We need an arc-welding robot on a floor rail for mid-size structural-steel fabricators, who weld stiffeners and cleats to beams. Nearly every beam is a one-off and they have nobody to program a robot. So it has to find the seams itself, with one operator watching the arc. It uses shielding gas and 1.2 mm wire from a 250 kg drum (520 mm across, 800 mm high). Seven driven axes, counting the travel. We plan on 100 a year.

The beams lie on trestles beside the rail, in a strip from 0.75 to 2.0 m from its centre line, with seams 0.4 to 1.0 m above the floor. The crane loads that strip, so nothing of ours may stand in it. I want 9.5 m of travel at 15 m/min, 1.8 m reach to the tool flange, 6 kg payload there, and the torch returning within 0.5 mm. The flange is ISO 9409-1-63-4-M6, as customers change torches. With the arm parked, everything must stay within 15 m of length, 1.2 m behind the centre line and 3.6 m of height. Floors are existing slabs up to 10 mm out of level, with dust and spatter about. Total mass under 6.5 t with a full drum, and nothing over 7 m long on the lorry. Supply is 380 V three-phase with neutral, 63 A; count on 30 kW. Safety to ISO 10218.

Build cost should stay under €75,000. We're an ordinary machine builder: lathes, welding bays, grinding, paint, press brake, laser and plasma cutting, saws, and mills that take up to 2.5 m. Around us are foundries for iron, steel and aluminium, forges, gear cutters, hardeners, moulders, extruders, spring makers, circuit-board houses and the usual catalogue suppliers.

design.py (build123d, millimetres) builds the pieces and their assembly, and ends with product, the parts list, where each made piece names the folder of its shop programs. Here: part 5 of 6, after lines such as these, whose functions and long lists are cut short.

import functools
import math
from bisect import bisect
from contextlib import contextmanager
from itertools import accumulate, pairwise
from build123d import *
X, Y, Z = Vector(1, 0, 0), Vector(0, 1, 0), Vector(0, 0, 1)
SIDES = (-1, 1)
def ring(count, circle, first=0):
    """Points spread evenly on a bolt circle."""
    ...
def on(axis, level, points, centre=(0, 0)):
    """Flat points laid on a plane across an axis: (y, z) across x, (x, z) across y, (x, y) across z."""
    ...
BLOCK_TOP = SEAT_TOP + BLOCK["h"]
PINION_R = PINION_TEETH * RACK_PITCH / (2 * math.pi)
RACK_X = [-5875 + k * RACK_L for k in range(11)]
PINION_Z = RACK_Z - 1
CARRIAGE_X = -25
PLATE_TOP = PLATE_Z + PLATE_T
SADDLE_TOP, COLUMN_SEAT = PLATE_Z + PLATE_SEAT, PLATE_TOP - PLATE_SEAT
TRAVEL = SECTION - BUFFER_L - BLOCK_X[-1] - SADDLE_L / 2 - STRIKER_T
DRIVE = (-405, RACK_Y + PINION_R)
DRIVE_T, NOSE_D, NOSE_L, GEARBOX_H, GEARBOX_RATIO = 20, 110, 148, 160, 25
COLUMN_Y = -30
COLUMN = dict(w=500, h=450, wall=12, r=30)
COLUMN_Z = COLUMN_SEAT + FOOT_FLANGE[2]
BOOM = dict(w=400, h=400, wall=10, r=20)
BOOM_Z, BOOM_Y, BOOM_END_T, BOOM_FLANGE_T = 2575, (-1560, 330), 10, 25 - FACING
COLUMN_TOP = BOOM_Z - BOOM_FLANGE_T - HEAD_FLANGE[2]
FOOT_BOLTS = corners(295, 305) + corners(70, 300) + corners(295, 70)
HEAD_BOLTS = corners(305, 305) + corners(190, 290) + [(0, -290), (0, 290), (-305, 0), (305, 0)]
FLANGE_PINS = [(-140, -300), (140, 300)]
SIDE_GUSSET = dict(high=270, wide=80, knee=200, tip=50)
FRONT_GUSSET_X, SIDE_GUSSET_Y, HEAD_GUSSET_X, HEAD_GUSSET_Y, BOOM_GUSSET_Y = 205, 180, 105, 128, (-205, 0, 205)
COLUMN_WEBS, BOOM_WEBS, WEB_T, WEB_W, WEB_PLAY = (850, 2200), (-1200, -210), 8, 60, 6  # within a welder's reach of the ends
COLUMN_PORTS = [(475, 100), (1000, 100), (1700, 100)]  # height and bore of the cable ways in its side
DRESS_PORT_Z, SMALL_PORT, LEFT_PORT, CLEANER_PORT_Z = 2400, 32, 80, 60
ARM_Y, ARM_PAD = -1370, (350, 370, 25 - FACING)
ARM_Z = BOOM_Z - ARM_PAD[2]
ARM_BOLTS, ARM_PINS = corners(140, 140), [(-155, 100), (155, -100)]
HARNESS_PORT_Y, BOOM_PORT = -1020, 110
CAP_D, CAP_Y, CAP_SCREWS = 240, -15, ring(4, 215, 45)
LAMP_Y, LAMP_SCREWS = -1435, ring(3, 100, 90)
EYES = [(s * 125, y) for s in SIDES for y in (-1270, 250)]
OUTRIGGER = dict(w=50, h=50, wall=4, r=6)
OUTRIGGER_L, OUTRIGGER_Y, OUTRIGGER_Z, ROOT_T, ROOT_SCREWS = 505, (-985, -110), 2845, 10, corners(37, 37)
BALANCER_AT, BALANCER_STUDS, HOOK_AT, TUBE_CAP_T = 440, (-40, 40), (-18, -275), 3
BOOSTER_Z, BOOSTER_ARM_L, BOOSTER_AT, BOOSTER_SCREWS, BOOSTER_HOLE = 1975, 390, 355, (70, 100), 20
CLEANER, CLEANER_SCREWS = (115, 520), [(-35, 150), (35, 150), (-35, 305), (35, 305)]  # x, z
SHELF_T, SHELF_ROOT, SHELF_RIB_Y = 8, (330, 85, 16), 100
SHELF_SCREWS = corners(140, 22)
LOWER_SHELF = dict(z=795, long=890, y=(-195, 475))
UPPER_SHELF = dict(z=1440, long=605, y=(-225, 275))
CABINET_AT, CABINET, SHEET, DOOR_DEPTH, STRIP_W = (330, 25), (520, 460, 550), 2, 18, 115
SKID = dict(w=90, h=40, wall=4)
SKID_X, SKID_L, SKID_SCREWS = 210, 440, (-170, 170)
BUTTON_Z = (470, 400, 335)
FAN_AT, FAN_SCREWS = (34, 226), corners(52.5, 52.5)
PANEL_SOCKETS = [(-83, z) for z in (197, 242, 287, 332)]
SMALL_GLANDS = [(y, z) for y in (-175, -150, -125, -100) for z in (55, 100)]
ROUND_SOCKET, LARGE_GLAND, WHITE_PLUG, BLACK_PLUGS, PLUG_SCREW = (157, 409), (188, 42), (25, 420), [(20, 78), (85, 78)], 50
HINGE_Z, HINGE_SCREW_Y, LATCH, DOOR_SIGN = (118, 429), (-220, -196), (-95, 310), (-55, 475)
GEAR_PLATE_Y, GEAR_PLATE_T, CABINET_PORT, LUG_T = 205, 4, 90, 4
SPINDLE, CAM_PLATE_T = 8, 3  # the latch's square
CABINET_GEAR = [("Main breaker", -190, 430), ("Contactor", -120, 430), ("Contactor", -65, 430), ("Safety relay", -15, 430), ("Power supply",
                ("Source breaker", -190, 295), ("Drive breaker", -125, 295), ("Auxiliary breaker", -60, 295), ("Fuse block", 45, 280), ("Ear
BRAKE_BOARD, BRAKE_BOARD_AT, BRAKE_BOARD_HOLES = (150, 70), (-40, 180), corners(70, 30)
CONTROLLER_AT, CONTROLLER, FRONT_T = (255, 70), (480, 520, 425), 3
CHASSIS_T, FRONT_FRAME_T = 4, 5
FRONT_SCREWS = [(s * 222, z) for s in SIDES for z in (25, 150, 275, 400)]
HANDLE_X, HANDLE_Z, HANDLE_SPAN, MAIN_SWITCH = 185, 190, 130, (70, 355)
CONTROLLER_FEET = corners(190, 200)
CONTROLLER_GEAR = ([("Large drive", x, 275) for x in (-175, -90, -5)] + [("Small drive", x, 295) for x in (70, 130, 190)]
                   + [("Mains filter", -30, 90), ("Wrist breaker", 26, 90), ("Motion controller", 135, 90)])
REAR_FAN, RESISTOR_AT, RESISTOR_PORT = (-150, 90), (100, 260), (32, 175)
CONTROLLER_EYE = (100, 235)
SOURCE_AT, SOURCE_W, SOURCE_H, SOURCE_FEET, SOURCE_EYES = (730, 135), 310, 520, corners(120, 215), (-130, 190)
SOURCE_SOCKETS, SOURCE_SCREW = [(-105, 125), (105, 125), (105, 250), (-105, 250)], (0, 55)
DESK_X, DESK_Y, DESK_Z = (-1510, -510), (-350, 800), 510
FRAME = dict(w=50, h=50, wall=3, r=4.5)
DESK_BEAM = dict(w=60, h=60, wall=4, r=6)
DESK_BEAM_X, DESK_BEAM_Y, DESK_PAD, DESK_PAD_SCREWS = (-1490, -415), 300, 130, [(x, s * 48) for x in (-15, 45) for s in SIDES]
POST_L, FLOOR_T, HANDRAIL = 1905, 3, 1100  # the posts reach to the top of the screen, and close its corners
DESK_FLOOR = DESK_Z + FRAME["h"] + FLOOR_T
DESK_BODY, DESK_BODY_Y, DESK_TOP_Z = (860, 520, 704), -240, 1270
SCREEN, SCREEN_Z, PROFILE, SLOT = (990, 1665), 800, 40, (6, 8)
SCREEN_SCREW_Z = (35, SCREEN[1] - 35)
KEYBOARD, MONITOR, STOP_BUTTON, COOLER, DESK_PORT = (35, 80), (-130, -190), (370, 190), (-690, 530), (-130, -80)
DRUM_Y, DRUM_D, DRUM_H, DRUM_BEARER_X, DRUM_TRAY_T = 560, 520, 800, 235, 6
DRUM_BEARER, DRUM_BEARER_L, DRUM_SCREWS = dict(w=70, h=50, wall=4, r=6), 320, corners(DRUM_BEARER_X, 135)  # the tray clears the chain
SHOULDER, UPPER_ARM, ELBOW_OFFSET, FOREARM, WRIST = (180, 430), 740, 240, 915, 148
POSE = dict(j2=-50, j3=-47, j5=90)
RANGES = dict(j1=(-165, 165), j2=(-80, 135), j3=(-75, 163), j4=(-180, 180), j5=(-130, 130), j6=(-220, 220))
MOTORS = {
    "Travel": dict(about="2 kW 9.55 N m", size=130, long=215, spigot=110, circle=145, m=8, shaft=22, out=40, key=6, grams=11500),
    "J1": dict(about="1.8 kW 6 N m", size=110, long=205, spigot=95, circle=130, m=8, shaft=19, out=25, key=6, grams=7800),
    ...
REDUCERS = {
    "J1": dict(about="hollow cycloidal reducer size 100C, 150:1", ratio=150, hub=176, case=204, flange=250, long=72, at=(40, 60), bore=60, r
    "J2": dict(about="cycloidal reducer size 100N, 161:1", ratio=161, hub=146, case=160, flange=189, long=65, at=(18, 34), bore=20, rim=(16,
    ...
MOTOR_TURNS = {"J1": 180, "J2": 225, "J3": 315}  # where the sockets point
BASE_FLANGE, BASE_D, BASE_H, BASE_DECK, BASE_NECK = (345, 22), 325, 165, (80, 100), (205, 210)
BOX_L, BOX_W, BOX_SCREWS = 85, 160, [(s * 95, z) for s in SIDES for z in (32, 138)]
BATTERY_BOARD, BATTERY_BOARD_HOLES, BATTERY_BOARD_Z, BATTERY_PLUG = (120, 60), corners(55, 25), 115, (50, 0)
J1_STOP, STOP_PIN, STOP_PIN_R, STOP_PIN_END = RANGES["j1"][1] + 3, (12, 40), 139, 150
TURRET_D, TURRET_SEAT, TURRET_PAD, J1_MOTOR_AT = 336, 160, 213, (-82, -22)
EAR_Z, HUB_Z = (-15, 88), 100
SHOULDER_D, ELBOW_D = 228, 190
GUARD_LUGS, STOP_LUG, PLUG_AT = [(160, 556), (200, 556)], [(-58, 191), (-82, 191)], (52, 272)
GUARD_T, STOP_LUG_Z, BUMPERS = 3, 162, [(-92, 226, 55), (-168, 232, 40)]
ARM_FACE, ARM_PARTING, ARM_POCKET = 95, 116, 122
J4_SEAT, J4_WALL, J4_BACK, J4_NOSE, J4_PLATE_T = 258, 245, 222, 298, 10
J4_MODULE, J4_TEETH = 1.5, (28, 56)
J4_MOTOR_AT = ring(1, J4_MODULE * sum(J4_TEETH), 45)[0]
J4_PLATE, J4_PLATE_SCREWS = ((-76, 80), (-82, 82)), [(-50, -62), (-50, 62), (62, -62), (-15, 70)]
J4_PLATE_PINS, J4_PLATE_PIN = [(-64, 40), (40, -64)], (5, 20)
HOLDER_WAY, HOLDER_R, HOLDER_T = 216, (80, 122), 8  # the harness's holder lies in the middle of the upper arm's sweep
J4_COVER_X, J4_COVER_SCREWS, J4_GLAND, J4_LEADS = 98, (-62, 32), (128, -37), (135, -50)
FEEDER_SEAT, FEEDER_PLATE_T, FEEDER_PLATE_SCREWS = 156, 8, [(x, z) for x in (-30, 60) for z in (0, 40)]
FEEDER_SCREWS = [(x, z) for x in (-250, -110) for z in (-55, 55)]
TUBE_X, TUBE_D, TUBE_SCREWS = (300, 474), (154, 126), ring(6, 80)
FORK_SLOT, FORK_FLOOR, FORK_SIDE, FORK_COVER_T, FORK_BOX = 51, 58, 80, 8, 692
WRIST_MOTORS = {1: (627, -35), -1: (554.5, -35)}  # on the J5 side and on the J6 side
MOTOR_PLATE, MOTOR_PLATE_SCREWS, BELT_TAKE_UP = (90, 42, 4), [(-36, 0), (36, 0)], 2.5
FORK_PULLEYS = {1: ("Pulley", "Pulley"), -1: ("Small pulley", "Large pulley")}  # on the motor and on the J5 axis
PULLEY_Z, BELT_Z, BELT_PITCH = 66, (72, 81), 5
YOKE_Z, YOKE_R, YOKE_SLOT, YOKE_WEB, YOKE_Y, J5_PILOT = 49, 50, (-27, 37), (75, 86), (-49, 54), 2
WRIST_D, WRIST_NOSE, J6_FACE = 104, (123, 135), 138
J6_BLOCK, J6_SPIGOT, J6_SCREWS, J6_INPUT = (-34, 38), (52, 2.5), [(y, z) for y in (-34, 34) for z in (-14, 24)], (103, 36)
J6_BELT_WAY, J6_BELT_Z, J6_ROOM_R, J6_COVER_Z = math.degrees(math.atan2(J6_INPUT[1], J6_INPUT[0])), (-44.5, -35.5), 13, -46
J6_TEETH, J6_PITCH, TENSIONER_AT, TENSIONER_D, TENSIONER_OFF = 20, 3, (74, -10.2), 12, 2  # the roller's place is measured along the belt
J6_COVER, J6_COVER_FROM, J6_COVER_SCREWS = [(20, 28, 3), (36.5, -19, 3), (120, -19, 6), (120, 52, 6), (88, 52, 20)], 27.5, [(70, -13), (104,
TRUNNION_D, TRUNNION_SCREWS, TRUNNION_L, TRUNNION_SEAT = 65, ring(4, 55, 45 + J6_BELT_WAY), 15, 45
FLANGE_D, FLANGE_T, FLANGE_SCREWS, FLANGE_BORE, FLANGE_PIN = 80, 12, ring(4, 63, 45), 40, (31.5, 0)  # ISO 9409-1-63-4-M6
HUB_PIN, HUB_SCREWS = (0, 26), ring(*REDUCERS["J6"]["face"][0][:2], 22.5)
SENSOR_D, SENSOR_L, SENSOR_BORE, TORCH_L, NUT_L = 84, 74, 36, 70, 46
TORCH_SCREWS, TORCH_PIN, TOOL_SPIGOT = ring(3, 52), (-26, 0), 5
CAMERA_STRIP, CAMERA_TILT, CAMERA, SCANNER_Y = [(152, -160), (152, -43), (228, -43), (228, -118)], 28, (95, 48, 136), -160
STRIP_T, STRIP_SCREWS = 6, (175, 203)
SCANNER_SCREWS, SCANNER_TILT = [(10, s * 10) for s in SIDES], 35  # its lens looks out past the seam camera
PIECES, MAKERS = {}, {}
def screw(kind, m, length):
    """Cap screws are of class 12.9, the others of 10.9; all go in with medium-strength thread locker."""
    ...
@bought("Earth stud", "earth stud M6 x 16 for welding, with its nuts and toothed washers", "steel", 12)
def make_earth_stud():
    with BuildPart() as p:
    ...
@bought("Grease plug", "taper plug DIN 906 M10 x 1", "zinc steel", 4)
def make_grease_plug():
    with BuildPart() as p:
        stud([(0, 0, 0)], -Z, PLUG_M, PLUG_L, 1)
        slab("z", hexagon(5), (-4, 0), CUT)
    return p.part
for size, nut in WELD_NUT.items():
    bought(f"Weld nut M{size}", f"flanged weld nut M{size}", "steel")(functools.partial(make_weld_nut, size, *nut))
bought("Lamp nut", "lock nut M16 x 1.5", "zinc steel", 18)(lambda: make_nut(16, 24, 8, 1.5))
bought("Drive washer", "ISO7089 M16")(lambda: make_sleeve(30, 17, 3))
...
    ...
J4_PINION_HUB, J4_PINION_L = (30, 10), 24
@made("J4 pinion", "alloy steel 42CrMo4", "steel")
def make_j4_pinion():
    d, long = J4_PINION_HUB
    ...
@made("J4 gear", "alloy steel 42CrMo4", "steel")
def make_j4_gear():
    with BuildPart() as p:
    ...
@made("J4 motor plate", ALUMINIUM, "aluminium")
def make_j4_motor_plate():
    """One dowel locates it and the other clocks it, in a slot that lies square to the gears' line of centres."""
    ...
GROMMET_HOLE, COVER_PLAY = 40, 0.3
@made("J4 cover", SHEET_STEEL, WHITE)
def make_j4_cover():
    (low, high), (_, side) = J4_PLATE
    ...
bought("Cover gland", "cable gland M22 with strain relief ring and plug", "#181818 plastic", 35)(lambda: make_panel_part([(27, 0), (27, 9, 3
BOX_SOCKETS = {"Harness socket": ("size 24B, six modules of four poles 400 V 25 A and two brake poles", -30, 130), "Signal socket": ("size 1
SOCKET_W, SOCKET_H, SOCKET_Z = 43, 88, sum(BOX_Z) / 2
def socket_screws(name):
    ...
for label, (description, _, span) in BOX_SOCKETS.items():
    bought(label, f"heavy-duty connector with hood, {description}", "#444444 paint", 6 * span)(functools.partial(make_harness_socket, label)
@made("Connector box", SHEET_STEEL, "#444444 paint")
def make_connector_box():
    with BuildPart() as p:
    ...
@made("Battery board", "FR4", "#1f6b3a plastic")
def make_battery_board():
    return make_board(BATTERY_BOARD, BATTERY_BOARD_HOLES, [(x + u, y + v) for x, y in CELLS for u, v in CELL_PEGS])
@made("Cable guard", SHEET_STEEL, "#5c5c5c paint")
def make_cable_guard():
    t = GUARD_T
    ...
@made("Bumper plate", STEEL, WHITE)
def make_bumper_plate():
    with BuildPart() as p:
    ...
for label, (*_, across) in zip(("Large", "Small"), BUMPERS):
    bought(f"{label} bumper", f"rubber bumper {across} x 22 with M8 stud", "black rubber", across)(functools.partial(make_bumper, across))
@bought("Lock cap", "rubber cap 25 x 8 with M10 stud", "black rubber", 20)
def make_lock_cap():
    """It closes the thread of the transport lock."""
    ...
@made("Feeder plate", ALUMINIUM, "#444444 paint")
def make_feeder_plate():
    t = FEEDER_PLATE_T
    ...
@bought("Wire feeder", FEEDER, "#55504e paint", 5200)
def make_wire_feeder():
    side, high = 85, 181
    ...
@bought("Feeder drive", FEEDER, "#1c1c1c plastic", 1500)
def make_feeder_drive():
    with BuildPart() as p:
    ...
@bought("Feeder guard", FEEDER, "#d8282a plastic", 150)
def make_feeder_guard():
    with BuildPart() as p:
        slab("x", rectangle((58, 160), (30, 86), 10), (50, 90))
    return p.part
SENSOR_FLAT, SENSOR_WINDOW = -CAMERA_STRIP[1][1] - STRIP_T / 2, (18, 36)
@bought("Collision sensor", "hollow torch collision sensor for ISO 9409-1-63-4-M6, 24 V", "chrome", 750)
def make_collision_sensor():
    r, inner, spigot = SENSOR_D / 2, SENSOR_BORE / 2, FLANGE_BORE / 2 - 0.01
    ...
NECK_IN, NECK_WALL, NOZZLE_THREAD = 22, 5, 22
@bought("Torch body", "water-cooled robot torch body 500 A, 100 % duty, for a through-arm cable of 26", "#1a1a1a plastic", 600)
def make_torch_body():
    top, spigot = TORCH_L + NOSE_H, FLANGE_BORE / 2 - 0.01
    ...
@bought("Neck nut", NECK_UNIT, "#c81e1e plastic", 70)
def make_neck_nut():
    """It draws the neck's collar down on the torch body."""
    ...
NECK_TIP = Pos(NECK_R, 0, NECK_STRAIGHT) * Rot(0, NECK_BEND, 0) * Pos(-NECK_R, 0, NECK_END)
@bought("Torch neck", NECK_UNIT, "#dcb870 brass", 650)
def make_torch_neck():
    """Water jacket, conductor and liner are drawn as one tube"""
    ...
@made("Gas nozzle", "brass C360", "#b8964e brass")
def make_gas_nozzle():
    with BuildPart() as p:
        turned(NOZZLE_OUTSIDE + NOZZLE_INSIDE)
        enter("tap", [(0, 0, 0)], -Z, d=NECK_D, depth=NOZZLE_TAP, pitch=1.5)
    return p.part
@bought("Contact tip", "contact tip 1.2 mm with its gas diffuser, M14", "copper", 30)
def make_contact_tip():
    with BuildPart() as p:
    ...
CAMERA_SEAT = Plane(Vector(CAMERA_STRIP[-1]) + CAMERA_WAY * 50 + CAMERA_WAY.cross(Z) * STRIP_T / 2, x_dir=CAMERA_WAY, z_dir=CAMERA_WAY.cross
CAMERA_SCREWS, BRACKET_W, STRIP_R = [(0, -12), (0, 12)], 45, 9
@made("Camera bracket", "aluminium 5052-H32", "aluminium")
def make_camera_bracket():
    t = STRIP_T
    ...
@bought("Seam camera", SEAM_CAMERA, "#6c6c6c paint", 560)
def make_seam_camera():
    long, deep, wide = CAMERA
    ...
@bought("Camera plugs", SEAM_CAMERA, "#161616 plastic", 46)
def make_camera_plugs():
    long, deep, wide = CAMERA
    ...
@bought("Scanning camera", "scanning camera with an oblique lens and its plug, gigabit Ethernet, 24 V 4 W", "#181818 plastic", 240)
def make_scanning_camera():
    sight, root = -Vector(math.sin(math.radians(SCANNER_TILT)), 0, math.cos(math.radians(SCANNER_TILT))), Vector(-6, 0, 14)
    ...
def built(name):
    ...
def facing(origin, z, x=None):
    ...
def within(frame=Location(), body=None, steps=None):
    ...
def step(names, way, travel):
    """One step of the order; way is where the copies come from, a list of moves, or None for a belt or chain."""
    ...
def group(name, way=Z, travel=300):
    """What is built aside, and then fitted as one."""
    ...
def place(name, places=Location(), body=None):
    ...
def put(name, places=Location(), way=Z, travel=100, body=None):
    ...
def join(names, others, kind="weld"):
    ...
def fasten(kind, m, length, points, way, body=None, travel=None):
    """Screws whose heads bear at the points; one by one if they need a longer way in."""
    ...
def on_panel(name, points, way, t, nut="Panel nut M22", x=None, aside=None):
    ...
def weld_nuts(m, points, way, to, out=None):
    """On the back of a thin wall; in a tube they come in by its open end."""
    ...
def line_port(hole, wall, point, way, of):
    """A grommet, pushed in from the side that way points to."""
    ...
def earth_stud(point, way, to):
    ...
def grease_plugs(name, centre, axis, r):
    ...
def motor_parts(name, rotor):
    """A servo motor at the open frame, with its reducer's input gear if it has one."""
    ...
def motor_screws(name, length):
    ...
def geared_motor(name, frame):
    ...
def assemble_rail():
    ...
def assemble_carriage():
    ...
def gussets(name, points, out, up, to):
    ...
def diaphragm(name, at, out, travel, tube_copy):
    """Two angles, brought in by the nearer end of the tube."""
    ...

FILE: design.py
def assemble_tower():
    with group("column"):
        column = put("Column", (0, 0, COLUMN_Z))
        for s, z, end in zip(SIDES, COLUMN_WEBS, (COLUMN_Z, COLUMN_TOP)):
            diaphragm("Column diaphragm", (0, 0, z), Z * s, abs(end - z) + 20, column)
        foot_flange = join(put("Foot flange", (0, 0, COLUMN_SEAT), -Z), column)
        head_flange = join(put("Head flange", (0, 0, COLUMN_TOP)), column)
        for s in SIDES:
            gussets("Front gusset", [(a * FRONT_GUSSET_X, s * COLUMN_FACE, COLUMN_Z) for a in SIDES], Y * s, Z, column + foot_flange)
            gussets("Side gusset", [(s * COLUMN_SIDE, a * SIDE_GUSSET_Y, COLUMN_Z) for a in SIDES], X * s, Z, column + foot_flange)
            gussets("Head gusset", [(a * HEAD_GUSSET_X, s * COLUMN_FACE, COLUMN_TOP) for a in SIDES], Y * s, -Z, column + head_flange)
            gussets("Head gusset", [(s * COLUMN_SIDE, a * HEAD_GUSSET_Y, COLUMN_TOP) for a in SIDES], X * s, -Z, column + head_flange)
        earth_stud((-COLUMN_SIDE, -100, COLUMN_PORTS[0][0] + 20), -X, column)
        ports = [(d, (COLUMN_SIDE, 0, z), X) for z, d in COLUMN_PORTS] + [(LEFT_PORT, (-COLUMN_SIDE, 0, COLUMN_PORTS[0][0]), -X)]
        for d, point, way in ports + [(LEFT_PORT, (0, COLUMN_FACE, DRESS_PORT_Z), Y)]:
            line_port(d, COLUMN["wall"], point, way, column)
    fasten("Cap", 20, 55, on("z", COLUMN_Z, FOOT_BOLTS), Z, travel=SIDE_GUSSET["high"] + 80)

    side, top = BOOM["w"] / 2, BOOM_Z + BOOM["h"]
    join(put("Flange dowel", on("z", BOOM_Z - BOOM_FLANGE_T - 11, FLANGE_PINS)), head_flange, "press")
    with group("boom"):
        boom = put("Boom", (0, 0, BOOM_Z + side))
        for s, y, end in zip(SIDES, BOOM_WEBS, BOOM_Y):
            diaphragm("Boom diaphragm", (0, y, BOOM_Z + side), Y * s, abs(end - y) + 20, boom)
        for x, y in EYES:
            weld_nuts(12, [(x, y, top - BOOM["wall"])], -Z, boom, Y * math.copysign(400, y))
        for s, y in zip(SIDES, BOOM_Y):
            join(put("Boom end", (0, y + s * BOOM_END_T / 2, BOOM_Z + side), Y * s), boom)
        flange = join(put("Boom flange", (0, 0, BOOM_Z - BOOM_FLANGE_T), -Z), boom)
        join(put("Arm pad", (0, ARM_Y, ARM_Z), -Z), boom)
        for s in SIDES:
            gussets("Head gusset", [(s * side, y, BOOM_Z) for y in BOOM_GUSSET_Y], X * s, Z, boom + flange)
        put("Lifting eye", on("z", top, EYES))
        for y in BOOM_PORTS:
            line_port(BOOM_PORT, BOOM["wall"], (0, y, BOOM_Z), -Z, boom)
    fasten("Cap", 20, 40, on("z", COLUMN_TOP, HEAD_BOLTS), -Z, travel=80)
    put("Boom cap", (0, CAP_Y, top))
    fasten("Button", 5, 12, on("z", top + 3, CAP_SCREWS, (0, CAP_Y)), Z)
    with within(Pos(0, LAMP_Y, top)), group("lamp"):
        put("Lamp plate")
        step(place("Lamp pole", (0, 0, 8)) + place("Lamp lens", (0, 0, 8)), Z, 50)
        put("Lamp nut", (0, 0, -8), -Z)
    fasten("Cap", 5, 16, on("z", top + 8, LAMP_SCREWS, (0, LAMP_Y)), Z)
    join(put("Warning sign", (0, BOOM_Y[0] - BOOM_END_T, BOOM_Z + 45), -Y), ["Boom end-1"], "glue")

    for k, y in enumerate(OUTRIGGER_Y):
        with within(Pos(side, y, OUTRIGGER_Z)):
            side_arm(f"outrigger {k + 1}", "Outrigger", 8, [BALANCER_AT + x for x in BALANCER_STUDS], -1)
            with within(Pos(ROOT_T + BALANCER_AT, 0, -OUTRIGGER["h"] / 2)):
                hangers = [facing((x, 0, 0), Z, X if x < 0 else -X) for x in BALANCER_STUDS]
                step(place("Balancer") + place("Balancer hangers", hangers) + place("Balancer hook"), -Z, 50)
    with within(facing((0, COLUMN_FACE, BOOSTER_Z), Z, Y)):
        arm = side_arm("booster arm", "Booster arm", 6, [BOOSTER_AT - x for x in BOOSTER_SCREWS[::-1]], 1)
        with within(Pos(ROOT_T + BOOSTER_AT, 0, OUTRIGGER["h"] / 2)):
            line_port(BOOSTER_HOLE, OUTRIGGER["wall"], (0, 0, -OUTRIGGER["h"]), -Z, arm)
            put("Wire booster", travel=50)
            fasten("Cap", 6, 16, [(-x, 0, 6) for x in BOOSTER_SCREWS], Z)
    with within(Pos(CLEANER[0], -COLUMN_FACE, CLEANER[1])):
        line_port(SMALL_PORT, COLUMN["wall"], (0, 0, CLEANER_PORT_Z), -Y, column)
        put("Torch cleaner", way=-Y, travel=150)
        fasten("Cap", 8, 25, on("y", -12, CLEANER_SCREWS), -Y)


def side_arm(name, piece, m, nuts, side):
    with group(name, X, 150):
        root = put("Root plate", way=X)
        arm = join(put(piece, (ROOT_T, 0, 0), X), root)
        weld_nuts(m, [(ROOT_T + x, 0, side * (OUTRIGGER["h"] / 2 - OUTRIGGER["wall"])) for x in nuts], -Z * side, arm, X * 200)
        if piece == "Outrigger":
            join(put("Outrigger cap", (ROOT_T + OUTRIGGER_L, 0, 0), X), arm)
    fasten("Cap", 8, 20, on("x", ROOT_T, ROOT_SCREWS), X)
    return arm


def assemble_drum():
    with within(Pos(0, DRUM_Y, PLATE_TOP + DRUM_BEARER["w"])):
        with group("drum stand", Y, 400):
            tray = put("Drum tray")
            posts = join(put("Drum post", [Rot(0, 0, turn) * Pos(HOOP_BORE / 2 + HOOP_T, 0, DRUM_TRAY_T) for turn in range(0, 360, 90)]), tray)
            join(put("Drum hoop", (0, 0, DRUM_TRAY_T + HOOP_Z[0])), posts)
        fasten("Button", 6, 16, on("z", DRUM_TRAY_T, DRUM_SCREWS), Z)
        drum = join(put("Wire drum", (0, 0, DRUM_TRAY_T), [Z * (HOOP_Z[1] + 2), Y * 700]), tray, "rests")
        join(put("Drum hood", (0, 0, DRUM_TRAY_T), [Z * 30, Y * 700]), drum, "rests")


def shelf(name, size):
    with group(f"{name.lower()} shelf", X):
        root = put("Shelf root", (0, 0, shelf_root_z(size)))
        ribs = join(put(f"{name} rib", [(0, s * SHELF_RIB_Y, size["z"] - SHELF_T) for s in SIDES]), root)
        join(put(f"{name} shelf", (0, 0, size["z"])), root + ribs)
    fasten("Cap", 12, 30, on("x", SHELF_ROOT[2], SHELF_SCREWS, (0, shelf_root_z(size))), X)


def hang_gear(units, y):
    for name, x, z in units:
        put(name, (x, y, z), -Y, 600)
    fasten("Cap", 4, 8, [point for name, x, z in units for point in on("y", y - LUG_T, gear_lugs(name, x, z))], -Y)


def mount_board(name, frame, holes):
    with within(frame):
        put("Board spacer", on("z", 0, holes), travel=20)
        put(name, (0, 0, 10), travel=50)
        fasten("Cap", 3, 6, on("z", 11.6, holes), Z)


def mount_fan(frame):
    with within(frame):
        put("Cabinet fan", travel=50)
        fasten("Button", 4, 16, on("z", 10, FAN_SCREWS), Z)


def assemble_controller():
    with group("controller box", X, 700):
        chassis = put("Controller chassis")
        hood = join(put("Controller hood", travel=450), chassis)
        join(put("Controller frame", (0, FRONT_T - CONTROLLER_REAR, 0), -Y), chassis + hood)
        earth_stud((-140, -150, CHASSIS_T), Z, chassis)
        weld_nuts(8, [(*CONTROLLER_EYE, CONTROLLER[2] - SHEET)], -Z, hood)
        line_port(CABINET_PORT, SHEET, CONTROLLER_INLET, -X, hood)
        line_port(20, CHASSIS_T, on("y", CONTROLLER_REAR, [RESISTOR_PORT])[0], Y, chassis)
        put("Controller eye", (*CONTROLLER_EYE, CONTROLLER[2]), travel=30)
    fasten("Cap", 8, 12, on("z", CHASSIS_T, CONTROLLER_FEET), Z)
    hang_gear(CONTROLLER_GEAR, CONTROLLER_REAR - CHASSIS_T)
    mount_fan(facing(on("y", CONTROLLER_REAR, [REAR_FAN])[0], Y, X))
    with within(facing(on("y", CONTROLLER_REAR, [RESISTOR_AT])[0], Z, -X)):
        hang_gear([("Braking resistor", 0, 0)], 0)
    with within(Pos(0, -CONTROLLER_REAR, 0)):
        with group("controller front", -Y, 100):
            earth_stud((-120, FRONT_T, 70), Y, put("Controller front"))
            put("Controller handle", [(s * HANDLE_X, 0, HANDLE_Z) for s in SIDES], -Y)
            fasten("Cap", 5, 12, on("y", FRONT_T, HANDLE_POINTS), Y)
            on_panel("Main switch", on("y", 0, [MAIN_SWITCH]), -Y, FRONT_T)
        fasten("Button", 5, 8, on("y", 0, FRONT_SCREWS), -Y)


def assemble_cabinet():
    side, front = CABINET_SIDE, -CABINET_REAR
    with group("station cabinet", X, 700):
        floor = put("Cabinet deck")
        for s in SIDES:
            skid = join(put("Cabinet skid", facing((s * SKID_X, -s * SKID_L / 2, -SKID["w"] / 2), X * s, Y * s), -Z), floor)
            weld_nuts(8, on("z", SKID["wall"] - SKID["w"], [point for point in SKID_POINTS if point[0] * s > 0]), Z, skid, X * s * 60)
        shell = join(put("Cabinet shell"), floor)
        join(put("Gear plate", (0, GEAR_PLATE_Y, 0), -Y, 500), shell)
        weld_nuts(4, on("x", side - SHEET, SHELL_NUTS), -X, shell)
        earth_stud((SHEET - side, 60, 90), X, shell)
        join(put("Cabinet deck", (0, 0, CABINET[2] - SHEET)), shell)
        line_port(CABINET_PORT, SHEET, CABINET_INLET, -X, shell)
        hang_gear(CABINET_GEAR, GEAR_PLATE_Y)
        mount_board("Brake board", facing(on("y", GEAR_PLATE_Y, [BRAKE_BOARD_AT])[0], -Y, X), BRAKE_BOARD_HOLES)
        join(put("Button strip", way=-Y), shell)
        for name, z in zip(("Push button", "Mode switch", "Push button"), BUTTON_Z):
            on_panel(name, [(STRIP_W / 2 - side, front, z)], -Y, SHEET, aside=X * 200)
        for name, points in (("Panel socket", PANEL_SOCKETS), ("Pendant socket", [ROUND_SOCKET]), ("Large gland", [LARGE_GLAND])):
            on_panel(name, on("x", side, points), X, SHEET)
        on_panel("Small gland", on("x", side, SMALL_GLANDS), X, SHEET, "Panel nut M12")
        mount_fan(facing((side, *FAN_AT), X, Y))
        put("Power plug", [facing(point, X, Y) for point in on("x", side, BLACK_PLUGS)], X)
        put("Signal plug", facing((side, *WHITE_PLUG), X, Z), X)
        fasten("Button", 4, 10, on("x", side + 4, PLUG_POINTS), X)
        with within(body="door"), group("cabinet door", [X * 15, -Y * 100]):
            door = put("Cabinet door")
            weld_nuts(4, [(side - SHEET, HINGE_SCREW_Y[0], z) for z in HINGE_Z], -X, door)
            earth_stud((200, front + SHEET, 60), Y, door)
            with within(facing((LATCH[0], front, LATCH[1]), -Y, X)):
                step(place("Door latch") + place("Latch handle", body="latch"), Z, 40)
                put("Panel nut M22", facing((0, 0, -SHEET), -Z), -Z, 45)
                with within(facing((0, 0, -DOOR_DEPTH), -Z, X), "latch"):
                    put("Latch cam")
                    put("Latch washer", (0, 0, CAM_PLATE_T))
                    fasten("Cap", 5, 10, [(0, 0, CAM_PLATE_T + 1.2)], Z)
            join(put("Door sign", (DOOR_SIGN[0], front, DOOR_SIGN[1]), -Y), door, "glue")
        for z in HINGE_Z:
            step(place("Hinge shell leaf", (side, 0, z)) + place("Hinge door leaf", (side, 0, z), "door"), X, 50)
        for y, body in zip(HINGE_SCREW_Y, ("door", None)):
            fasten("Button", 4, 10, [(side + 4, y, z) for z in HINGE_Z], X, body)
    fasten("Cap", 8, 20, on("z", -SKID["w"] - SHELF_T, SKID_POINTS), -Z)

def assemble_shelves():
    shelf("Lower", LOWER_SHELF)
    with within(Pos(*CONTROLLER_AT, LOWER_SHELF["z"])):
        assemble_controller()
    with within(Pos(*SOURCE_AT, LOWER_SHELF["z"])):
        sides = [(s * (SOURCE_W / 2 - 1.5), 0, 0) for s in SIDES]
        sockets = [facing(point, -Y) for point in on("y", -278, SOURCE_SOCKETS)]
        screws = [facing((s * SOURCE_W / 2, *SOURCE_SCREW), X * s) for s in SIDES]
        step(place("Welding source") + place("Source side", sides) + place("Source display") + place("Source socket", sockets) + place("Source screw", screws), Z, 100)
        put("Source eye", [(0, y, SOURCE_H) for y in SOURCE_EYES])
        fasten("Cap", 8, 20, on("z", -SHELF_T, SOURCE_FEET), -Z)
    shelf("Upper", UPPER_SHELF)
    with within(Pos(*CABINET_AT, UPPER_SHELF["z"] + SKID["w"])):
        assemble_cabinet()


def assemble_desk():
    (x, y), half = DESK_MIDDLE, TUBE_W / 2
    lengthwise = lambda point: facing(point, Z, Y)
    edges, ends, low, high = [x + s * (DESK_W / 2 - half) for s in SIDES], [y + s * (DESK_L / 2 - half) for s in SIDES], DESK_Z + half, DESK_FLOOR + HANDRAIL - half
    with group("desk frame"):
        pads = put("Desk pad", on("z", PLATE_TOP, DESK_PADS))
        beams = put("Desk beam", [(sum(DESK_BEAM_X) / 2, s * DESK_BEAM_Y, DESK_Z - DESK_BEAM["h"] / 2) for s in SIDES])
        for pad, beam in zip(pads, beams):
            join([pad], [beam])
        sides = join(put("Desk side tube", [lengthwise((edge, y, low)) for edge in edges]), beams)
        crosses = join(put("Desk cross tube", [(x, at, low) for at in (ends[0], y, ends[1])]), sides)
        with group("desk floor", Z, 100):
            floor = join(put("Desk floor", (x, y, DESK_Z + TUBE_W)), sides + crosses)
            weld_nuts(6, on("z", DESK_FLOOR - FLOOR_T, COOLER_SCREWS, COOLER), -Z, floor)
        posts = []
        for k, (edge, side) in enumerate(zip(edges, sides)):
            with group(f"front post {k + 1}", Z, 100):  # its nuts go in by both ends before it is welded on
                post = put("Desk post", (edge, ends[0], DESK_Z + TUBE_W))
                for z, out in zip(SCREEN_SCREW_Z, (-Z * 320, Z * 120)):
                    weld_nuts(6, [(edge, DESK_Y[0] + FRAME["wall"], SCREEN_Z + z)], Y, post, out)
            posts.append(join(post + put("Desk post", (edge, ends[1], DESK_Z + TUBE_W)), [side]))
        body = join(put("Desk body", (x, DESK_BODY_Y, DESK_FLOOR)), floor)
        for s, edge, pair in zip(SIDES, edges, posts):
            rail = join(put("Desk rail", lengthwise((edge, y, high)), X * s), pair)
            join(put("Side shield", (x + s * DESK_W / 2 - (s < 0) * SHEET, 0, SCREEN_Z), X * s), pair + rail)
        join(put("Desk cross tube", (x, ends[0], high), -Y), [pair[0] for pair in posts])
        with within(Pos(x, DESK_BODY_Y + DESK_BODY[1] / 2, DESK_TOP_Z)):
            join(put("Desk top"), body)
    fasten("Cap", 12, 85, [point for pad in DESK_PADS for point in on("z", DESK_Z - DESK_BEAM["h"], DESK_PAD_SCREWS, pad)], Z)
    with within(Pos(x, DESK_BODY_Y + DESK_BODY[1] / 2, DESK_TOP_Z)):
        step(place("Keyboard", (*KEYBOARD, 0)) + place("Keys", (*KEYBOARD, 0)), Z, 100)
        put("Monitor", (*MONITOR, 0))
        for point in on("z", -FLOOR_T, KEYBOARD_SCREWS, KEYBOARD) + on("z", -FLOOR_T, MONITOR_SCREWS, MONITOR):
            put(screw("Cap", 5, 10), facing(point, -Z), [-Z * 60, Y * DESK_BODY[1]])
        on_panel("Stop button", on("z", 0, [STOP_BUTTON]), Z, FLOOR_T)
        line_port(SMALL_PORT, FLOOR_T, (*DESK_PORT, 0), Z, ["Desk top-1"])
    put("Torch cooler", (*COOLER, DESK_FLOOR), Y, 500)
    fasten("Cap", 6, 14, on("z", DESK_FLOOR + 4, COOLER_SCREWS, COOLER), Z)
    with within(Pos(x, DESK_Y[0] - PROFILE / 2, SCREEN_Z)):
        bars = (PROFILE / 2, SCREEN[1] - PROFILE / 2)
        with group("screen", -Y, 100):
            put("Screen pane", (0, 0, SCREEN[1] / 2))
            for s, z in zip(SIDES, bars):
                put("Screen bar", (0, 0, z), Z * s)
            for s in SIDES:
                put("Screen upright", (s * (SCREEN[0] - PROFILE) / 2, 0, 0), X * s)
                fasten("Cap", 8, 60, [(s * SCREEN[0] / 2, 0, z) for z in bars], X * s)
        for post, edge in zip(SIDES, edges):
            fasten("Cap", 6, 50, [(post * (SCREEN[0] - PROFILE) / 2, -PROFILE / 2, z) for z in SCREEN_SCREW_Z], -Y)


TURRET = facing((CARRIAGE_X, COLUMN_Y + ARM_Y, ARM_Z), X, -Y)
BASE = TURRET * facing((0, 0, 0), Y, X)
UPPER = TURRET * Pos(*SHOULDER, 0) * Rot(0, 0, 90 - POSE["j2"])
ELBOW = UPPER * Pos(UPPER_ARM, 0, 0) * Rot(0, 0, POSE["j3"] - 90)
HOLDER = ELBOW * Pos(0, 0, EAR_Z[0]) * Rot(0, 0, HOLDER_WAY)
FORK = ELBOW * Pos(0, ELBOW_OFFSET, 0)
HAND = FORK * Pos(FOREARM, 0, 0) * Rot(0, 0, POSE["j5"])
FLANGE = HAND * facing((WRIST - FLANGE_T, 0, 0), X, Y)
NECK = FLANGE * Pos(0, 0, FLANGE_T + SENSOR_L + TORCH_L - NECK_IN)


def reducer(name, case, hub, way):
    """Case and hub, each as (frame, body); the case's frame points from the hub's face inward."""
    parts = place(f"{name} reducer case", *case) + place(f"{name} reducer hub", *hub)
    if name in CYCLOIDAL:
        with within(case[0], case[1]):
            with group(f"{name} reducer", Z * way, 120):
                step(parts, Z, 100)
                put(f"{name} seal", (0, 0, REDUCERS[name]["at"][1] + 5.7), travel=30)
    return parts


def rim_screws(name, length, way=-Z):
    count, bolts, m = REDUCERS[name]["rim"]
    fasten("Cap", m, length, on("z", REDUCERS[name]["at"][way.Z > 0], ring(count, bolts)), way)


def hub_screws(name, grip, lengths):
    for (count, bolts, m), length in zip(REDUCERS[name]["face"], lengths):
        fasten("Cap", m, length, on("z", -grip, ring(count, bolts)), -Z)


def link_joint(name, link, body, at, d, length):
    """The reducer of the shoulder or the elbow, in the link that carries its motor."""
    seat = link * facing((*at, HUB_Z), -Z, X)
    reducer(name, (seat, body), (UPPER * facing((*ARM_HUBS[name], HUB_Z), -Z, X), "upper arm"), -1)
    with within(seat, body):
        rim_screws(name, length)
    with within(link, body):
        grease_plugs(name, at, "z", d / 2 + 2)
        geared_motor(name, facing((*at, EAR_Z[0]), -Z, X) * Rot(0, 0, MOTOR_TURNS[name]))


def set_screw(r, z, length, m=4):
    """It bears on a flat at r."""
    fasten("Set", m, length, [(r + length, 0, z)], X)


def wrist_pulley(frame):
    with within(frame):
        put("Wrist pulley", travel=30)
        set_screw(3.5, J6_SET_SCREW_Z, 4, 3)


def assemble_wrist():
    with within(HAND, "wrist"):
        with group("wrist housing", X, 250):
            housing = put("Wrist housing")
            with group("J6 reducer", [X * (J6_SPIGOT[1] + 0.5), Z * 110]):
                step(place("J6 reducer case") + place("J6 reducer hub", body="tool") + place("J6 worm", body="j6 input"), X, 100)
                with within(body="j6 input"):
                    wrist_pulley(facing((*J6_INPUT, J6_BLOCK[0] - 0.1), -Z, X))
            fasten("Button", 6, 20, on("x", YOKE_WEB[0], J6_SCREWS), -X)
        axis = facing((0, 0, J5_FACE), Z, X)
        fork_axis = Rot(0, 0, -POSE["j5"]) * axis
        step(reducer("J5", (fork_axis, "forearm"), (axis, "wrist"), 1) + place("J5 wave generator", fork_axis, "j5 input"), Z, 80)
        with within(fork_axis, "forearm"):
            rim_screws("J5", 12, Z)
        with within(axis):
            hub_screws("J5", J5_FACE - YOKE_SLOT[1] - 2, [16])
        join(put("Closing cap", facing((0, 0, YOKE_SLOT[0]), -Z), -Z, 70), housing, "press")
        with within(facing((*TENSIONER, J6_BLOCK[0]), -Z, (*J6_INPUT, 0))):
            put("Belt tensioner", travel=40)
            fasten("Cap", 4, 12, [(TENSIONER_OFF, 0, 7)], Z)
        put("Wrist belt", (0, 0, J6_BELT_Z[0]), None)  # laid in slack, and tensioned once the trunnion is in
        with within(facing((0, 0, 0), -Z, X)):
            with group("trunnion", Z, 100):
                trunnion = put("Trunnion", (0, 0, YOKE_Z))
                rings = place("Wrist bearing inner", (0, 0, YOKE_Z + WRIST_BEARING_Z)), place("Wrist bearing outer", (0, 0, YOKE_Z + WRIST_BEARING_Z), "forearm")
                step(rings[0] + rings[1], -Z, 30)
                for s, z in zip(SIDES, (INNER_BEARING_Z, COLLAR_Z - 6)):
                    step(place("Pinion bearing inner", (0, 0, z), "j6 shaft") + place("Pinion bearing outer", (0, 0, z)), Z * s, 30)
                with within(body="j6 shaft"):
                    put("Pinion shaft")
                    wrist_pulley(facing((0, 0, INNER_BEARING_Z), -Z, X))
            join(rings[0], trunnion, "press")
            join(rings[1], ["Wrist fork-1"], "glue")
        fasten("Cap", 4, 25, on("z", -COLLAR_Z, TRUNNION_SCREWS), -Z)
        put("Belt cover", (0, 0, J6_COVER_Z), [Y * 80, X * 150])
        fasten("Button", 4, 8, on("z", J6_COVER_Z - SHEET, J6_COVER_SCREWS), -Z)


def assemble_belt_drive(s, name, wheel_body, wheel_x):
    """One side of the fork: motor, pulleys and belt."""
    rotor, motor_at = f"{name.lower()} rotor", WRIST_MOTORS[s]
    with within(facing((*motor_at, s * FORK_FLOOR), Z * s, X)):
        with group(f"{name} motor", Z, 150):
            put("Motor plate")
            with within(facing((0, 0, 0), -Z, -X)):
                motor_parts("Wrist", rotor)
                motor_screws("Wrist", 8)
        fasten("Cap", 4, 12, on("z", MOTOR_PLATE[2], MOTOR_PLATE_SCREWS), Z)
    for pulley, at, body, x in zip(FORK_PULLEYS[s], (motor_at, (FOREARM, 0)), (rotor, wheel_body), (-X, wheel_x)):
        with within(facing((*at, s * PULLEY_Z), Z * s, x), body):
            put(pulley, travel=40)
            put(screw("Set", 4, 8), facing((3.5 + 8, 0, SET_SCREW_Z), X), [X * pulley_r(pulley), Z * 30])
    put(f"{name} belt", (0, 0, min(s * z for z in BELT_Z)), None)  # an endless belt, laid on with its motor slid forward


def assemble_forearm():
    with within(FORK, "forearm"):
        put("Wrist fork")
    assemble_wrist()
    with within(FORK, "forearm"):
        assemble_belt_drive(1, "J5", "j5 input", X)
        assemble_belt_drive(-1, "J6", "j6 shaft", Y)
        for s, name in zip(SIDES, ("Far", "Near")):
            put(f"{name} fork cover", (0, 0, s * FORK_SIDE), Z * s, 40)
            fasten("Cap", 4, 12, on("z", s * (FORK_SIDE + FORK_COVER_T - 4), fork_screws()), Z * s)
        with within(facing((TUBE_X[0], 0, 0), X, Y)):
            put("Forearm tube", way=-Z)
            fasten("Cap", 6, 25, on("z", TUBE_L - 14, TUBE_SCREWS), -Z)
        with within(facing((J4_SEAT, 0, 0), X, Y)):
            step(reducer("J4", (Location(), "forearm"), (Location(), "elbow"), -1) + place("J4 wave generator", body="j4 input"), -Z, 80)
            rim_screws("J4", 25)


def assemble_elbow():
    with within(FORK, "elbow"):
        with within(facing((J4_SEAT, 0, 0), X, Y)):
            hub_screws("J4", J4_SEAT - J4_WALL, [20])
        with within(facing((J4_GEAR_X, 0, 0), X, Y), "j4 input"):
            put("J4 gear", way=-Z, travel=50)
            fasten("Cap", 3, 16, on("z", 0, J4_SHAFT_SCREWS), -Z)
        join(put("Plate dowel", [facing(point, X) for point in on("x", J4_BACK - J4_PLATE_T, J4_PLATE_PINS)], -X, 30), ["Elbow housing-1"], "press")
        with group("J4 motor plate", -X, LINER_L + 10):
            plate = put("J4 motor plate", (J4_BACK, 0, 0), -X)
            join(put("J4 liner", facing((J4_BACK - J4_PLATE_T, 0, 0), X), X, 30), plate, "press")
        fasten("Cap", 5, 20, on("x", J4_BACK - J4_PLATE_T, J4_PLATE_SCREWS), -X)
        with within(facing((J4_BACK - J4_PLATE_T, *J4_MOTOR_AT), -X, -Z)):
            with group("J4 motor", Z, 60):
                motor_parts("J4", "j4 rotor")
                with within(facing((0, 0, -3), -Z, X), "j4 rotor"):
                    put("J4 pinion", travel=40)
                    set_screw(MOTORS["J4"]["shaft"] / 2 - 0.5, J4_PINION_HUB[1] / 2, 8)
            motor_screws("J4", 16)
        side = J4_PLATE[1][1] + SHEET + 0.05
        with group("J4 cover", -X, 150):
            cover = put("J4 cover", (J4_BACK, 0, 0), -X)
            for point, way in (((J4_COVER_X, 0, 0), X), ((J4_LEADS[0], J4_PLATE[0][0] - COVER_PLAY - SHEET, J4_LEADS[1]), Y)):
                line_port(GROMMET_HOLE, SHEET, point, -way, cover)
            on_panel("Cover gland", [(*J4_GLAND, side)], Z, SHEET)
        for s in SIDES:
            fasten("Button", 4, 8, [(J4_BACK - J4_PLATE_T / 2, y, s * side) for y in J4_COVER_SCREWS], Z * s)
    with within(ELBOW * Pos(0, FEEDER_SEAT, 0), "elbow"):
        put("Feeder plate", way=Y, travel=50)
        fasten("Countersunk", 8, 20, on("y", FEEDER_PLATE_T, FEEDER_PLATE_SCREWS), Y)
        step([name for part in ("Wire feeder", "Feeder drive", "Feeder guard") for name in place(part, (0, FEEDER_PLATE_T, 0))], Y, 100)
        fasten("Cap", 6, 20, on("y", 0, FEEDER_SCREWS), -Y)


def assemble_torch():
    nose = FLANGE_T + SENSOR_L
    with within(FLANGE, "tool"):
        join(put("Hub dowel", facing((*HUB_PIN, HUB_SEAT), Z, Y), travel=20), ["J6 reducer hub-1"], "press")
        put("Tool flange", travel=30)
        fasten("Cap", 4, 14, on("z", FLANGE_T - 4.5, HUB_SCREWS), Z)
        with group("collision sensor", Z, 100):
            sensor = put("Collision sensor", (0, 0, FLANGE_T))
            join(put("Tool dowel", facing((*FLANGE_PIN, FLANGE_T), -Z, X), -Z, 20) + put("Hub dowel", (*TORCH_PIN, nose), travel=20), sensor, "press")
        fasten("Cap", 6, 16, on("z", FLANGE_T + 8, FLANGE_SCREWS), Z)
        put("Torch body", (0, 0, nose))
        fasten("Cap", 4, 20, on("z", nose + 10, TORCH_SCREWS), Z, travel=TORCH_L + 20)
    with within(NECK, "tool"):
        with group("torch neck", Z, 100):
            step(place("Torch neck") + place("Neck nut", (0, 0, NECK_IN)), Z, 100)
            with within(NECK_TIP):
                put("Contact tip")
                put("Gas nozzle", (0, 0, -NOZZLE_THREAD))
    with within(HAND, "tool"):
        with group("cameras", -Y, 100):
            put("Camera bracket")
            with within(CAMERA_SEAT.location):
                step(place("Seam camera") + place("Camera plugs"), Z, 50)
                fasten("Cap", 5, 12, on("z", -STRIP_T, CAMERA_SCREWS), -Z)
            with within(facing((CAMERA_STRIP[0][0] - STRIP_T / 2, SCANNER_Y, 0), -X, Y)):
                put("Scanning camera")
                fasten("Cap", 5, 12, on("z", -STRIP_T, SCANNER_SCREWS), -Z)
        fasten("Cap", 5, 12, [(x, -SENSOR_FLAT - STRIP_T, 0) for x in STRIP_SCREWS], -Y)


def assemble_arm():
    with group("arm", -Z, 200):
        with within(TURRET, "turret"):
            turret = put("Turret")
            join(put("Shaft seal", facing((0, J1_FLOOR, 0), Y, X), -Y), turret, "press")
            join(put("Stop pin", facing((-STOP_PIN_R, STOP_PIN_END, 0), Y), -Y, 50), turret, "press")
            grease_plugs("J1", (0, 0), "y", TURRET_D / 2)
            seat = facing((0, BASE_DECK[1], 0), Y, X)
            reducer("J1", (seat, "turret"), (seat, "carriage"), -1)
            with within(seat):
                rim_screws("J1", 40)
            geared_motor("J1", facing(on("y", TURRET_PAD, [J1_MOTOR_AT])[0], Y, X) * Rot(0, 0, MOTOR_TURNS["J1"]))
        with within(BASE, "carriage"):
            with within(Pos(0, 0, BASE_DECK[1])), group("centre tube", -Z, 150):
                put("Centre tube")
                put("Centre tube seal", (0, 0, sum(CENTRE_GROOVE) / 2), travel=120)
            put("Arm base", way=-Z, travel=200)
            with within(Pos(0, 0, BASE_DECK[1])):
                hub_screws("J1", BASE_DECK[1] - BASE_DECK[0], [35])
            join(put("Base dowel", on("z", -14, ARM_PINS), -Z, 40), ["Arm base-1"], "press")
            with within(Pos(-BASE_NECK[0], 0, 0)):
                mount_board("Battery board", facing((0, 0, BATTERY_BOARD_Z), -X, Y), BATTERY_BOARD_HOLES)
                with group("connector box", -X, 100):
                    box = put("Connector box")
                    for name, (_, y, _) in BOX_SOCKETS.items():
                        with within(facing((-BOX_L, y, SOCKET_Z), -X, -Y)):
                            weld_nuts(4, on("z", -SHEET, socket_screws(name)), -Z, box)
                            put(name, travel=30)
                            fasten("Button", 4, 10, on("z", 4, socket_screws(name)), Z)
                fasten("Cap", 5, 12, on("x", -SHEET, BOX_SCREWS), -X)
        link_joint("J2", TURRET, "turret", SHOULDER, SHOULDER_D, 30)
        with within(TURRET, "turret"):
            put("Cable guard", (0, 0, EAR_Z[0]), -Z)
            fasten("Cap", 6, 12, on("z", EAR_Z[0] - GUARD_T, GUARD_LUGS), -Z)
            put("Lock cap", (*PLUG_AT, 82), travel=30)
            put("Bumper plate", (0, 0, STOP_LUG_Z))
            fasten("Cap", 6, 16, on("z", STOP_LUG_Z + 8, STOP_LUG), Z)
            for label, (x, y, _) in zip(("Large", "Small"), BUMPERS):
                put(f"{label} bumper", (x, y, STOP_LUG_Z + 8), travel=30)
        with within(UPPER, "upper arm"):
            put("Upper arm")
            with within(facing((*ARM_HUBS["J2"], HUB_Z), -Z, X)):
                hub_screws("J2", ARM_POCKET - HUB_Z, [40, 35])
        with group("elbow", -X, 300):
            with within(ELBOW, "elbow"):
                put("Elbow housing")
            link_joint("J3", ELBOW, "elbow", (0, 0), ELBOW_D, 25)
            with within(HOLDER, "elbow"):
                put("Harness holder", way=-Z, travel=30)
                fasten("Cap", 6, 16, [(HOLDER_R[0], 0, -HOLDER_T)], -Z)
        with within(UPPER * facing((*ARM_HUBS["J3"], HUB_Z), -Z, X), "upper arm"):
            hub_screws("J3", ARM_POCKET - HUB_Z, [35])
        with group("forearm", Plane(FORK).x_dir, 150):
            assemble_forearm()
        assemble_elbow()
    with within(BASE, "carriage"):
        fasten("Cap", 16, 40, on("z", BASE_FLANGE[1] - 2, ARM_BOLTS), Z, travel=80)
    assemble_torch()


def assemble():
    assemble_rail()
    with within(Pos(CARRIAGE_X, 0, 0), "carriage"):
        assemble_carriage()
        with within(Pos(0, COLUMN_Y, 0)):
            assemble_tower()
        assemble_drum()
        with within(Pos(COLUMN_SIDE, COLUMN_Y, 0)):
            assemble_shelves()
        assemble_desk()
    assemble_arm()


# ======== Motion, wiring and ratings


def spot(frame, *point):
    return [round(value, 3) for value in (frame * Pos(*point)).position]


def aim(frame, way):
    return [round(value, 5) for value in (frame * Pos(way)).position - frame.position]


def hinge(name, on_body, moves, frame, point, way):
    joint = dict(name=name, type="hinge", on=on_body, moves=moves, at=spot(frame, *point), axis=aim(frame, way))
    return joint | (dict(range=[end - POSE.get(name, 0) for end in RANGES[name]]) if name in RANGES else {})


def spindle(name, on_body, frame, point, way):
    return hinge(name, on_body, name, frame, point, way)

def threads(name):
    """The threads of a bought piece, and those by which two made pieces screw together."""
    rows = [row for row in built(name)[1] if row["kind"] in ("tap", "stud") and ("bought" in PIECES[name] or name in SCREWED_TOGETHER)]
    return [{"male": row["kind"] == "stud", "d": row["d"], "pitch": row["pitch"], "from": row["at"], "to": tuple(Vector(row["at"]) - Vector(row["way"]) * row["depth"])} for row in rows]


SCREWED_TOGETHER = ("Jack screw", "Foot plate", "Gas nozzle")
CARRIAGE = Pos(CARRIAGE_X, 0, 0)
STATION = CARRIAGE * Pos(COLUMN_SIDE + CABINET_AT[0], COLUMN_Y + CABINET_AT[1], UPPER_SHELF["z"] + SKID["w"])
# The arm's ranges are the controller's, and J1's stop pin backs them. Within them it keeps the forearm off the boom, the torch off the column, the cameras off the forearm and the whole arm off the platform.
JOINTS = [
    dict(name="travel", type="slide", on="frame", moves="carriage", at=[CARRIAGE_X, 0, BLOCK_TOP], axis=[1, 0, 0], range=[s * TRAVEL - CARRIAGE_X for s in SIDES]),
    hinge("j1", "carriage", "turret", TURRET, (0, TURRET_SEAT, 0), Y),
    hinge("j2", "turret", "upper arm", UPPER, (0, 0, 0), -Z),
    hinge("j3", "upper arm", "elbow", ELBOW, (0, 0, 0), Z),
    hinge("j4", "elbow", "forearm", FORK, (TUBE_X[0], 0, 0), X),
    hinge("j5", "forearm", "wrist", HAND, (0, 0, 0), Z),
    hinge("j6", "wrist", "tool", HAND, (J6_FACE, 0, 0), X),
    hinge("latch", "door", "latch", STATION, (LATCH[0], -CABINET_REAR, LATCH[1]), -Y) | dict(range=[0, 90], holds_by=["Latch handle-1", "Door latch-1"]),
    hinge("door", "carriage", "door", STATION, (CABINET_SIDE + HINGE_PIN[0], HINGE_PIN[1], HINGE_Z[0]), Z) | dict(range=[0, 178], after=dict(latch=90), holds_by=["Latch cam-1", "Button strip-1"]),
    spindle("pinion", "carriage", CARRIAGE, (*DRIVE, PINION_Z), Z),
    spindle("travel rotor", "carriage", CARRIAGE, (*DRIVE, PLATE_TOP + DRIVE_T + GEARBOX_H), Z),
    spindle("j1 rotor", "turret", TURRET, on("y", TURRET_PAD, [J1_MOTOR_AT])[0], Y),
    spindle("j2 rotor", "turret", TURRET, (*SHOULDER, EAR_Z[0]), -Z),
    spindle("j3 rotor", "elbow", ELBOW, (0, 0, EAR_Z[0]), Z),
    spindle("j4 input", "elbow", FORK, (J4_SEAT, 0, 0), X),
    spindle("j4 rotor", "elbow", FORK, (J4_BACK, *J4_MOTOR_AT), X),
    spindle("j5 input", "forearm", FORK, (FOREARM, 0, FORK_FLOOR), Z),
    spindle("j5 rotor", "forearm", FORK, (*WRIST_MOTORS[1], FORK_FLOOR), Z),
    spindle("j6 input", "wrist", HAND, (*J6_INPUT, 0), Z),
    spindle("j6 shaft", "wrist", HAND, (0, 0, -YOKE_Z), Z),
    spindle("j6 rotor", "forearm", FORK, (*WRIST_MOTORS[-1], -FORK_FLOOR), Z),
]


def in_reducer(name, follower, part, sign):
    output = "case" if name == "J4" else "hub"
    return dict(follows=follower, drive=name.lower(), ratio=sign * REDUCERS[name]["ratio"], between=[f"{name} {part}-1", f"{name} reducer {output}-1"], unit=True)


COUPLES = [
    dict(follows="pinion", drive="travel", ratio=-math.degrees(1 / PINION_R), between=["Pinion-1", f"Rack-{bisect(RACK_X, CARRIAGE_X + DRIVE[0])}"], unit=True),
    dict(follows="travel rotor", drive="pinion", ratio=GEARBOX_RATIO, between=["Travel input gear-1", "Gearbox output-1"], unit=True),
    *[in_reducer(name, f"{name.lower()} rotor", "input gear", 1) for name in CYCLOIDAL],
    *[in_reducer(name, f"{name.lower()} input", "wave generator", -1) for name in ("J4", "J5")],
    in_reducer("J6", "j6 input", "worm", 1),
    dict(follows="j4 rotor", drive="j4 input", ratio=-J4_TEETH[1] / J4_TEETH[0], between=["J4 pinion-1", "J4 gear-1"]),
    dict(follows="j5 rotor", drive="j5 input", between=["Pulley-1", "Pulley-2"], belt="J5 belt-1"),
    dict(follows="j6 shaft", drive="j6 input", between=["Wrist pulley-2", "Wrist pulley-1"], belt="Wrist belt-1"),
    dict(follows="j6 rotor", drive="j6 shaft", between=["Small pulley-1", "Large pulley-1"], belt="J6 belt-1"),
]

# Joint, motor and its copy, rated and peak at the joint (N m; N on the rail), speed (degrees or mm a second).
# Rated is the motor's torque through its gearing, of which the planetary stage passes 0.9, a cycloidal 0.8, a strain wave 0.7 and the worm with its belts 0.6; at J5 it is what the reducer bears.
DRIVES = [("travel", "Travel", 1, 5600, 11000, 333), ("j1", "J1", 1, 720, 1800, 170), ("j2", "J2", 1, 980, 2450, 160), ("j3", "J3", 1, 370, 920, 180),
          ("j4", "J4", 1, 45, 110, 330), ("j5", "Wrist", 1, 27, 37, 360), ("j6", "Wrist", 2, 16, 34, 600)]

SHOW = [
    dict(move=dict(travel=300, j2=61, j3=51, j5=16), seconds=1.2),
    dict(move=dict(travel=750), seconds=1.4, steady=True),
    dict(move=dict(j1=14, j2=51, j3=42, j4=13, j5=18, j6=112), seconds=0.6),
    dict(move=dict(j1=17, j2=38, j3=30), seconds=0.7, steady=True),
    dict(move=dict(j1=0, j2=46, j3=19, j4=0, j5=16, j6=0), seconds=0.5),
    dict(move=dict(j1=-14, j2=51, j3=42, j4=-13, j5=18, j6=-112), seconds=0.5),
    dict(move=dict(j1=-17, j2=38, j3=30), seconds=0.7, steady=True),
    dict(move=dict(travel=0, j1=0, j2=0, j3=0, j4=0, j5=0, j6=0), seconds=2.3),
]


def leg(body, frame, *points):
    return [(body, (frame * Pos(point)).position) for point in points]


def beside(run, u, v):
    """A lane that keeps its place in the section of a bundle; u starts along the rail."""
    lane, across = [], X
    for (body, point), way in zip(run, headings(run)):
        across = (across - way * across.dot(way)).normalized()
        lane.append((body, point + across * u + way.cross(across) * v))
    return lane


def headings(run):
    ways = [(b - a).normalized() for (_, a), (_, b) in zip(run, run[1:])]
    lengths = [(b - a).length for (_, a), (_, b) in zip(run, run[1:])]
    return [(a * p + b * q).normalized() for a, b, p, q in zip(ways[:1] + ways, ways + ways[-1:], lengths[:1] + lengths, lengths + lengths[-1:])]


def eased(run, d):
    """Where a lead turns off from its terminal, it does so in a quarter circle."""
    (_, end), (body, corner), (_, onward) = run[:3]
    stub, away = corner - end, onward - corner
    if stub.length > 110 or stub.get_angle(away) < 50:
        return run
    r = max(stub.length, 3 * d)
    return [run[0], (body, end + stub.normalized() * r + away.normalized() * min(r, away.length / 3)), *run[2:]]


def cable(d, run, finish="black rubber"):
    run = eased(eased(run, d)[::-1], d)[::-1]
    return dict(d=d, finish=finish, through=[[body, [round(c, 1) for c in point], [round(c, 3) for c in way]] for (body, point), way in zip(run, headings(run))])


# The arm's axes: drive and its copy, motor and its copy, the link that carries it, and the motor lead's diameter
AXIS_LEADS = [("Large drive", 1, "J1", 1, "turret", 10), ("Large drive", 2, "J2", 1, "turret", 10), ("Large drive", 3, "J3", 1, "elbow", 10),
              ("Small drive", 1, "J4", 1, "elbow", 6), ("Small drive", 2, "Wrist", 1, "forearm", 6), ("Small drive", 3, "Wrist", 2, "forearm", 6)]
MAINS_LEAD, WELD_LEAD, TORCH_CABLE, ENCODER_LEAD, NETWORK_LEAD, SIGNAL_LEAD = 22, 22, 26, 5, 6, 4
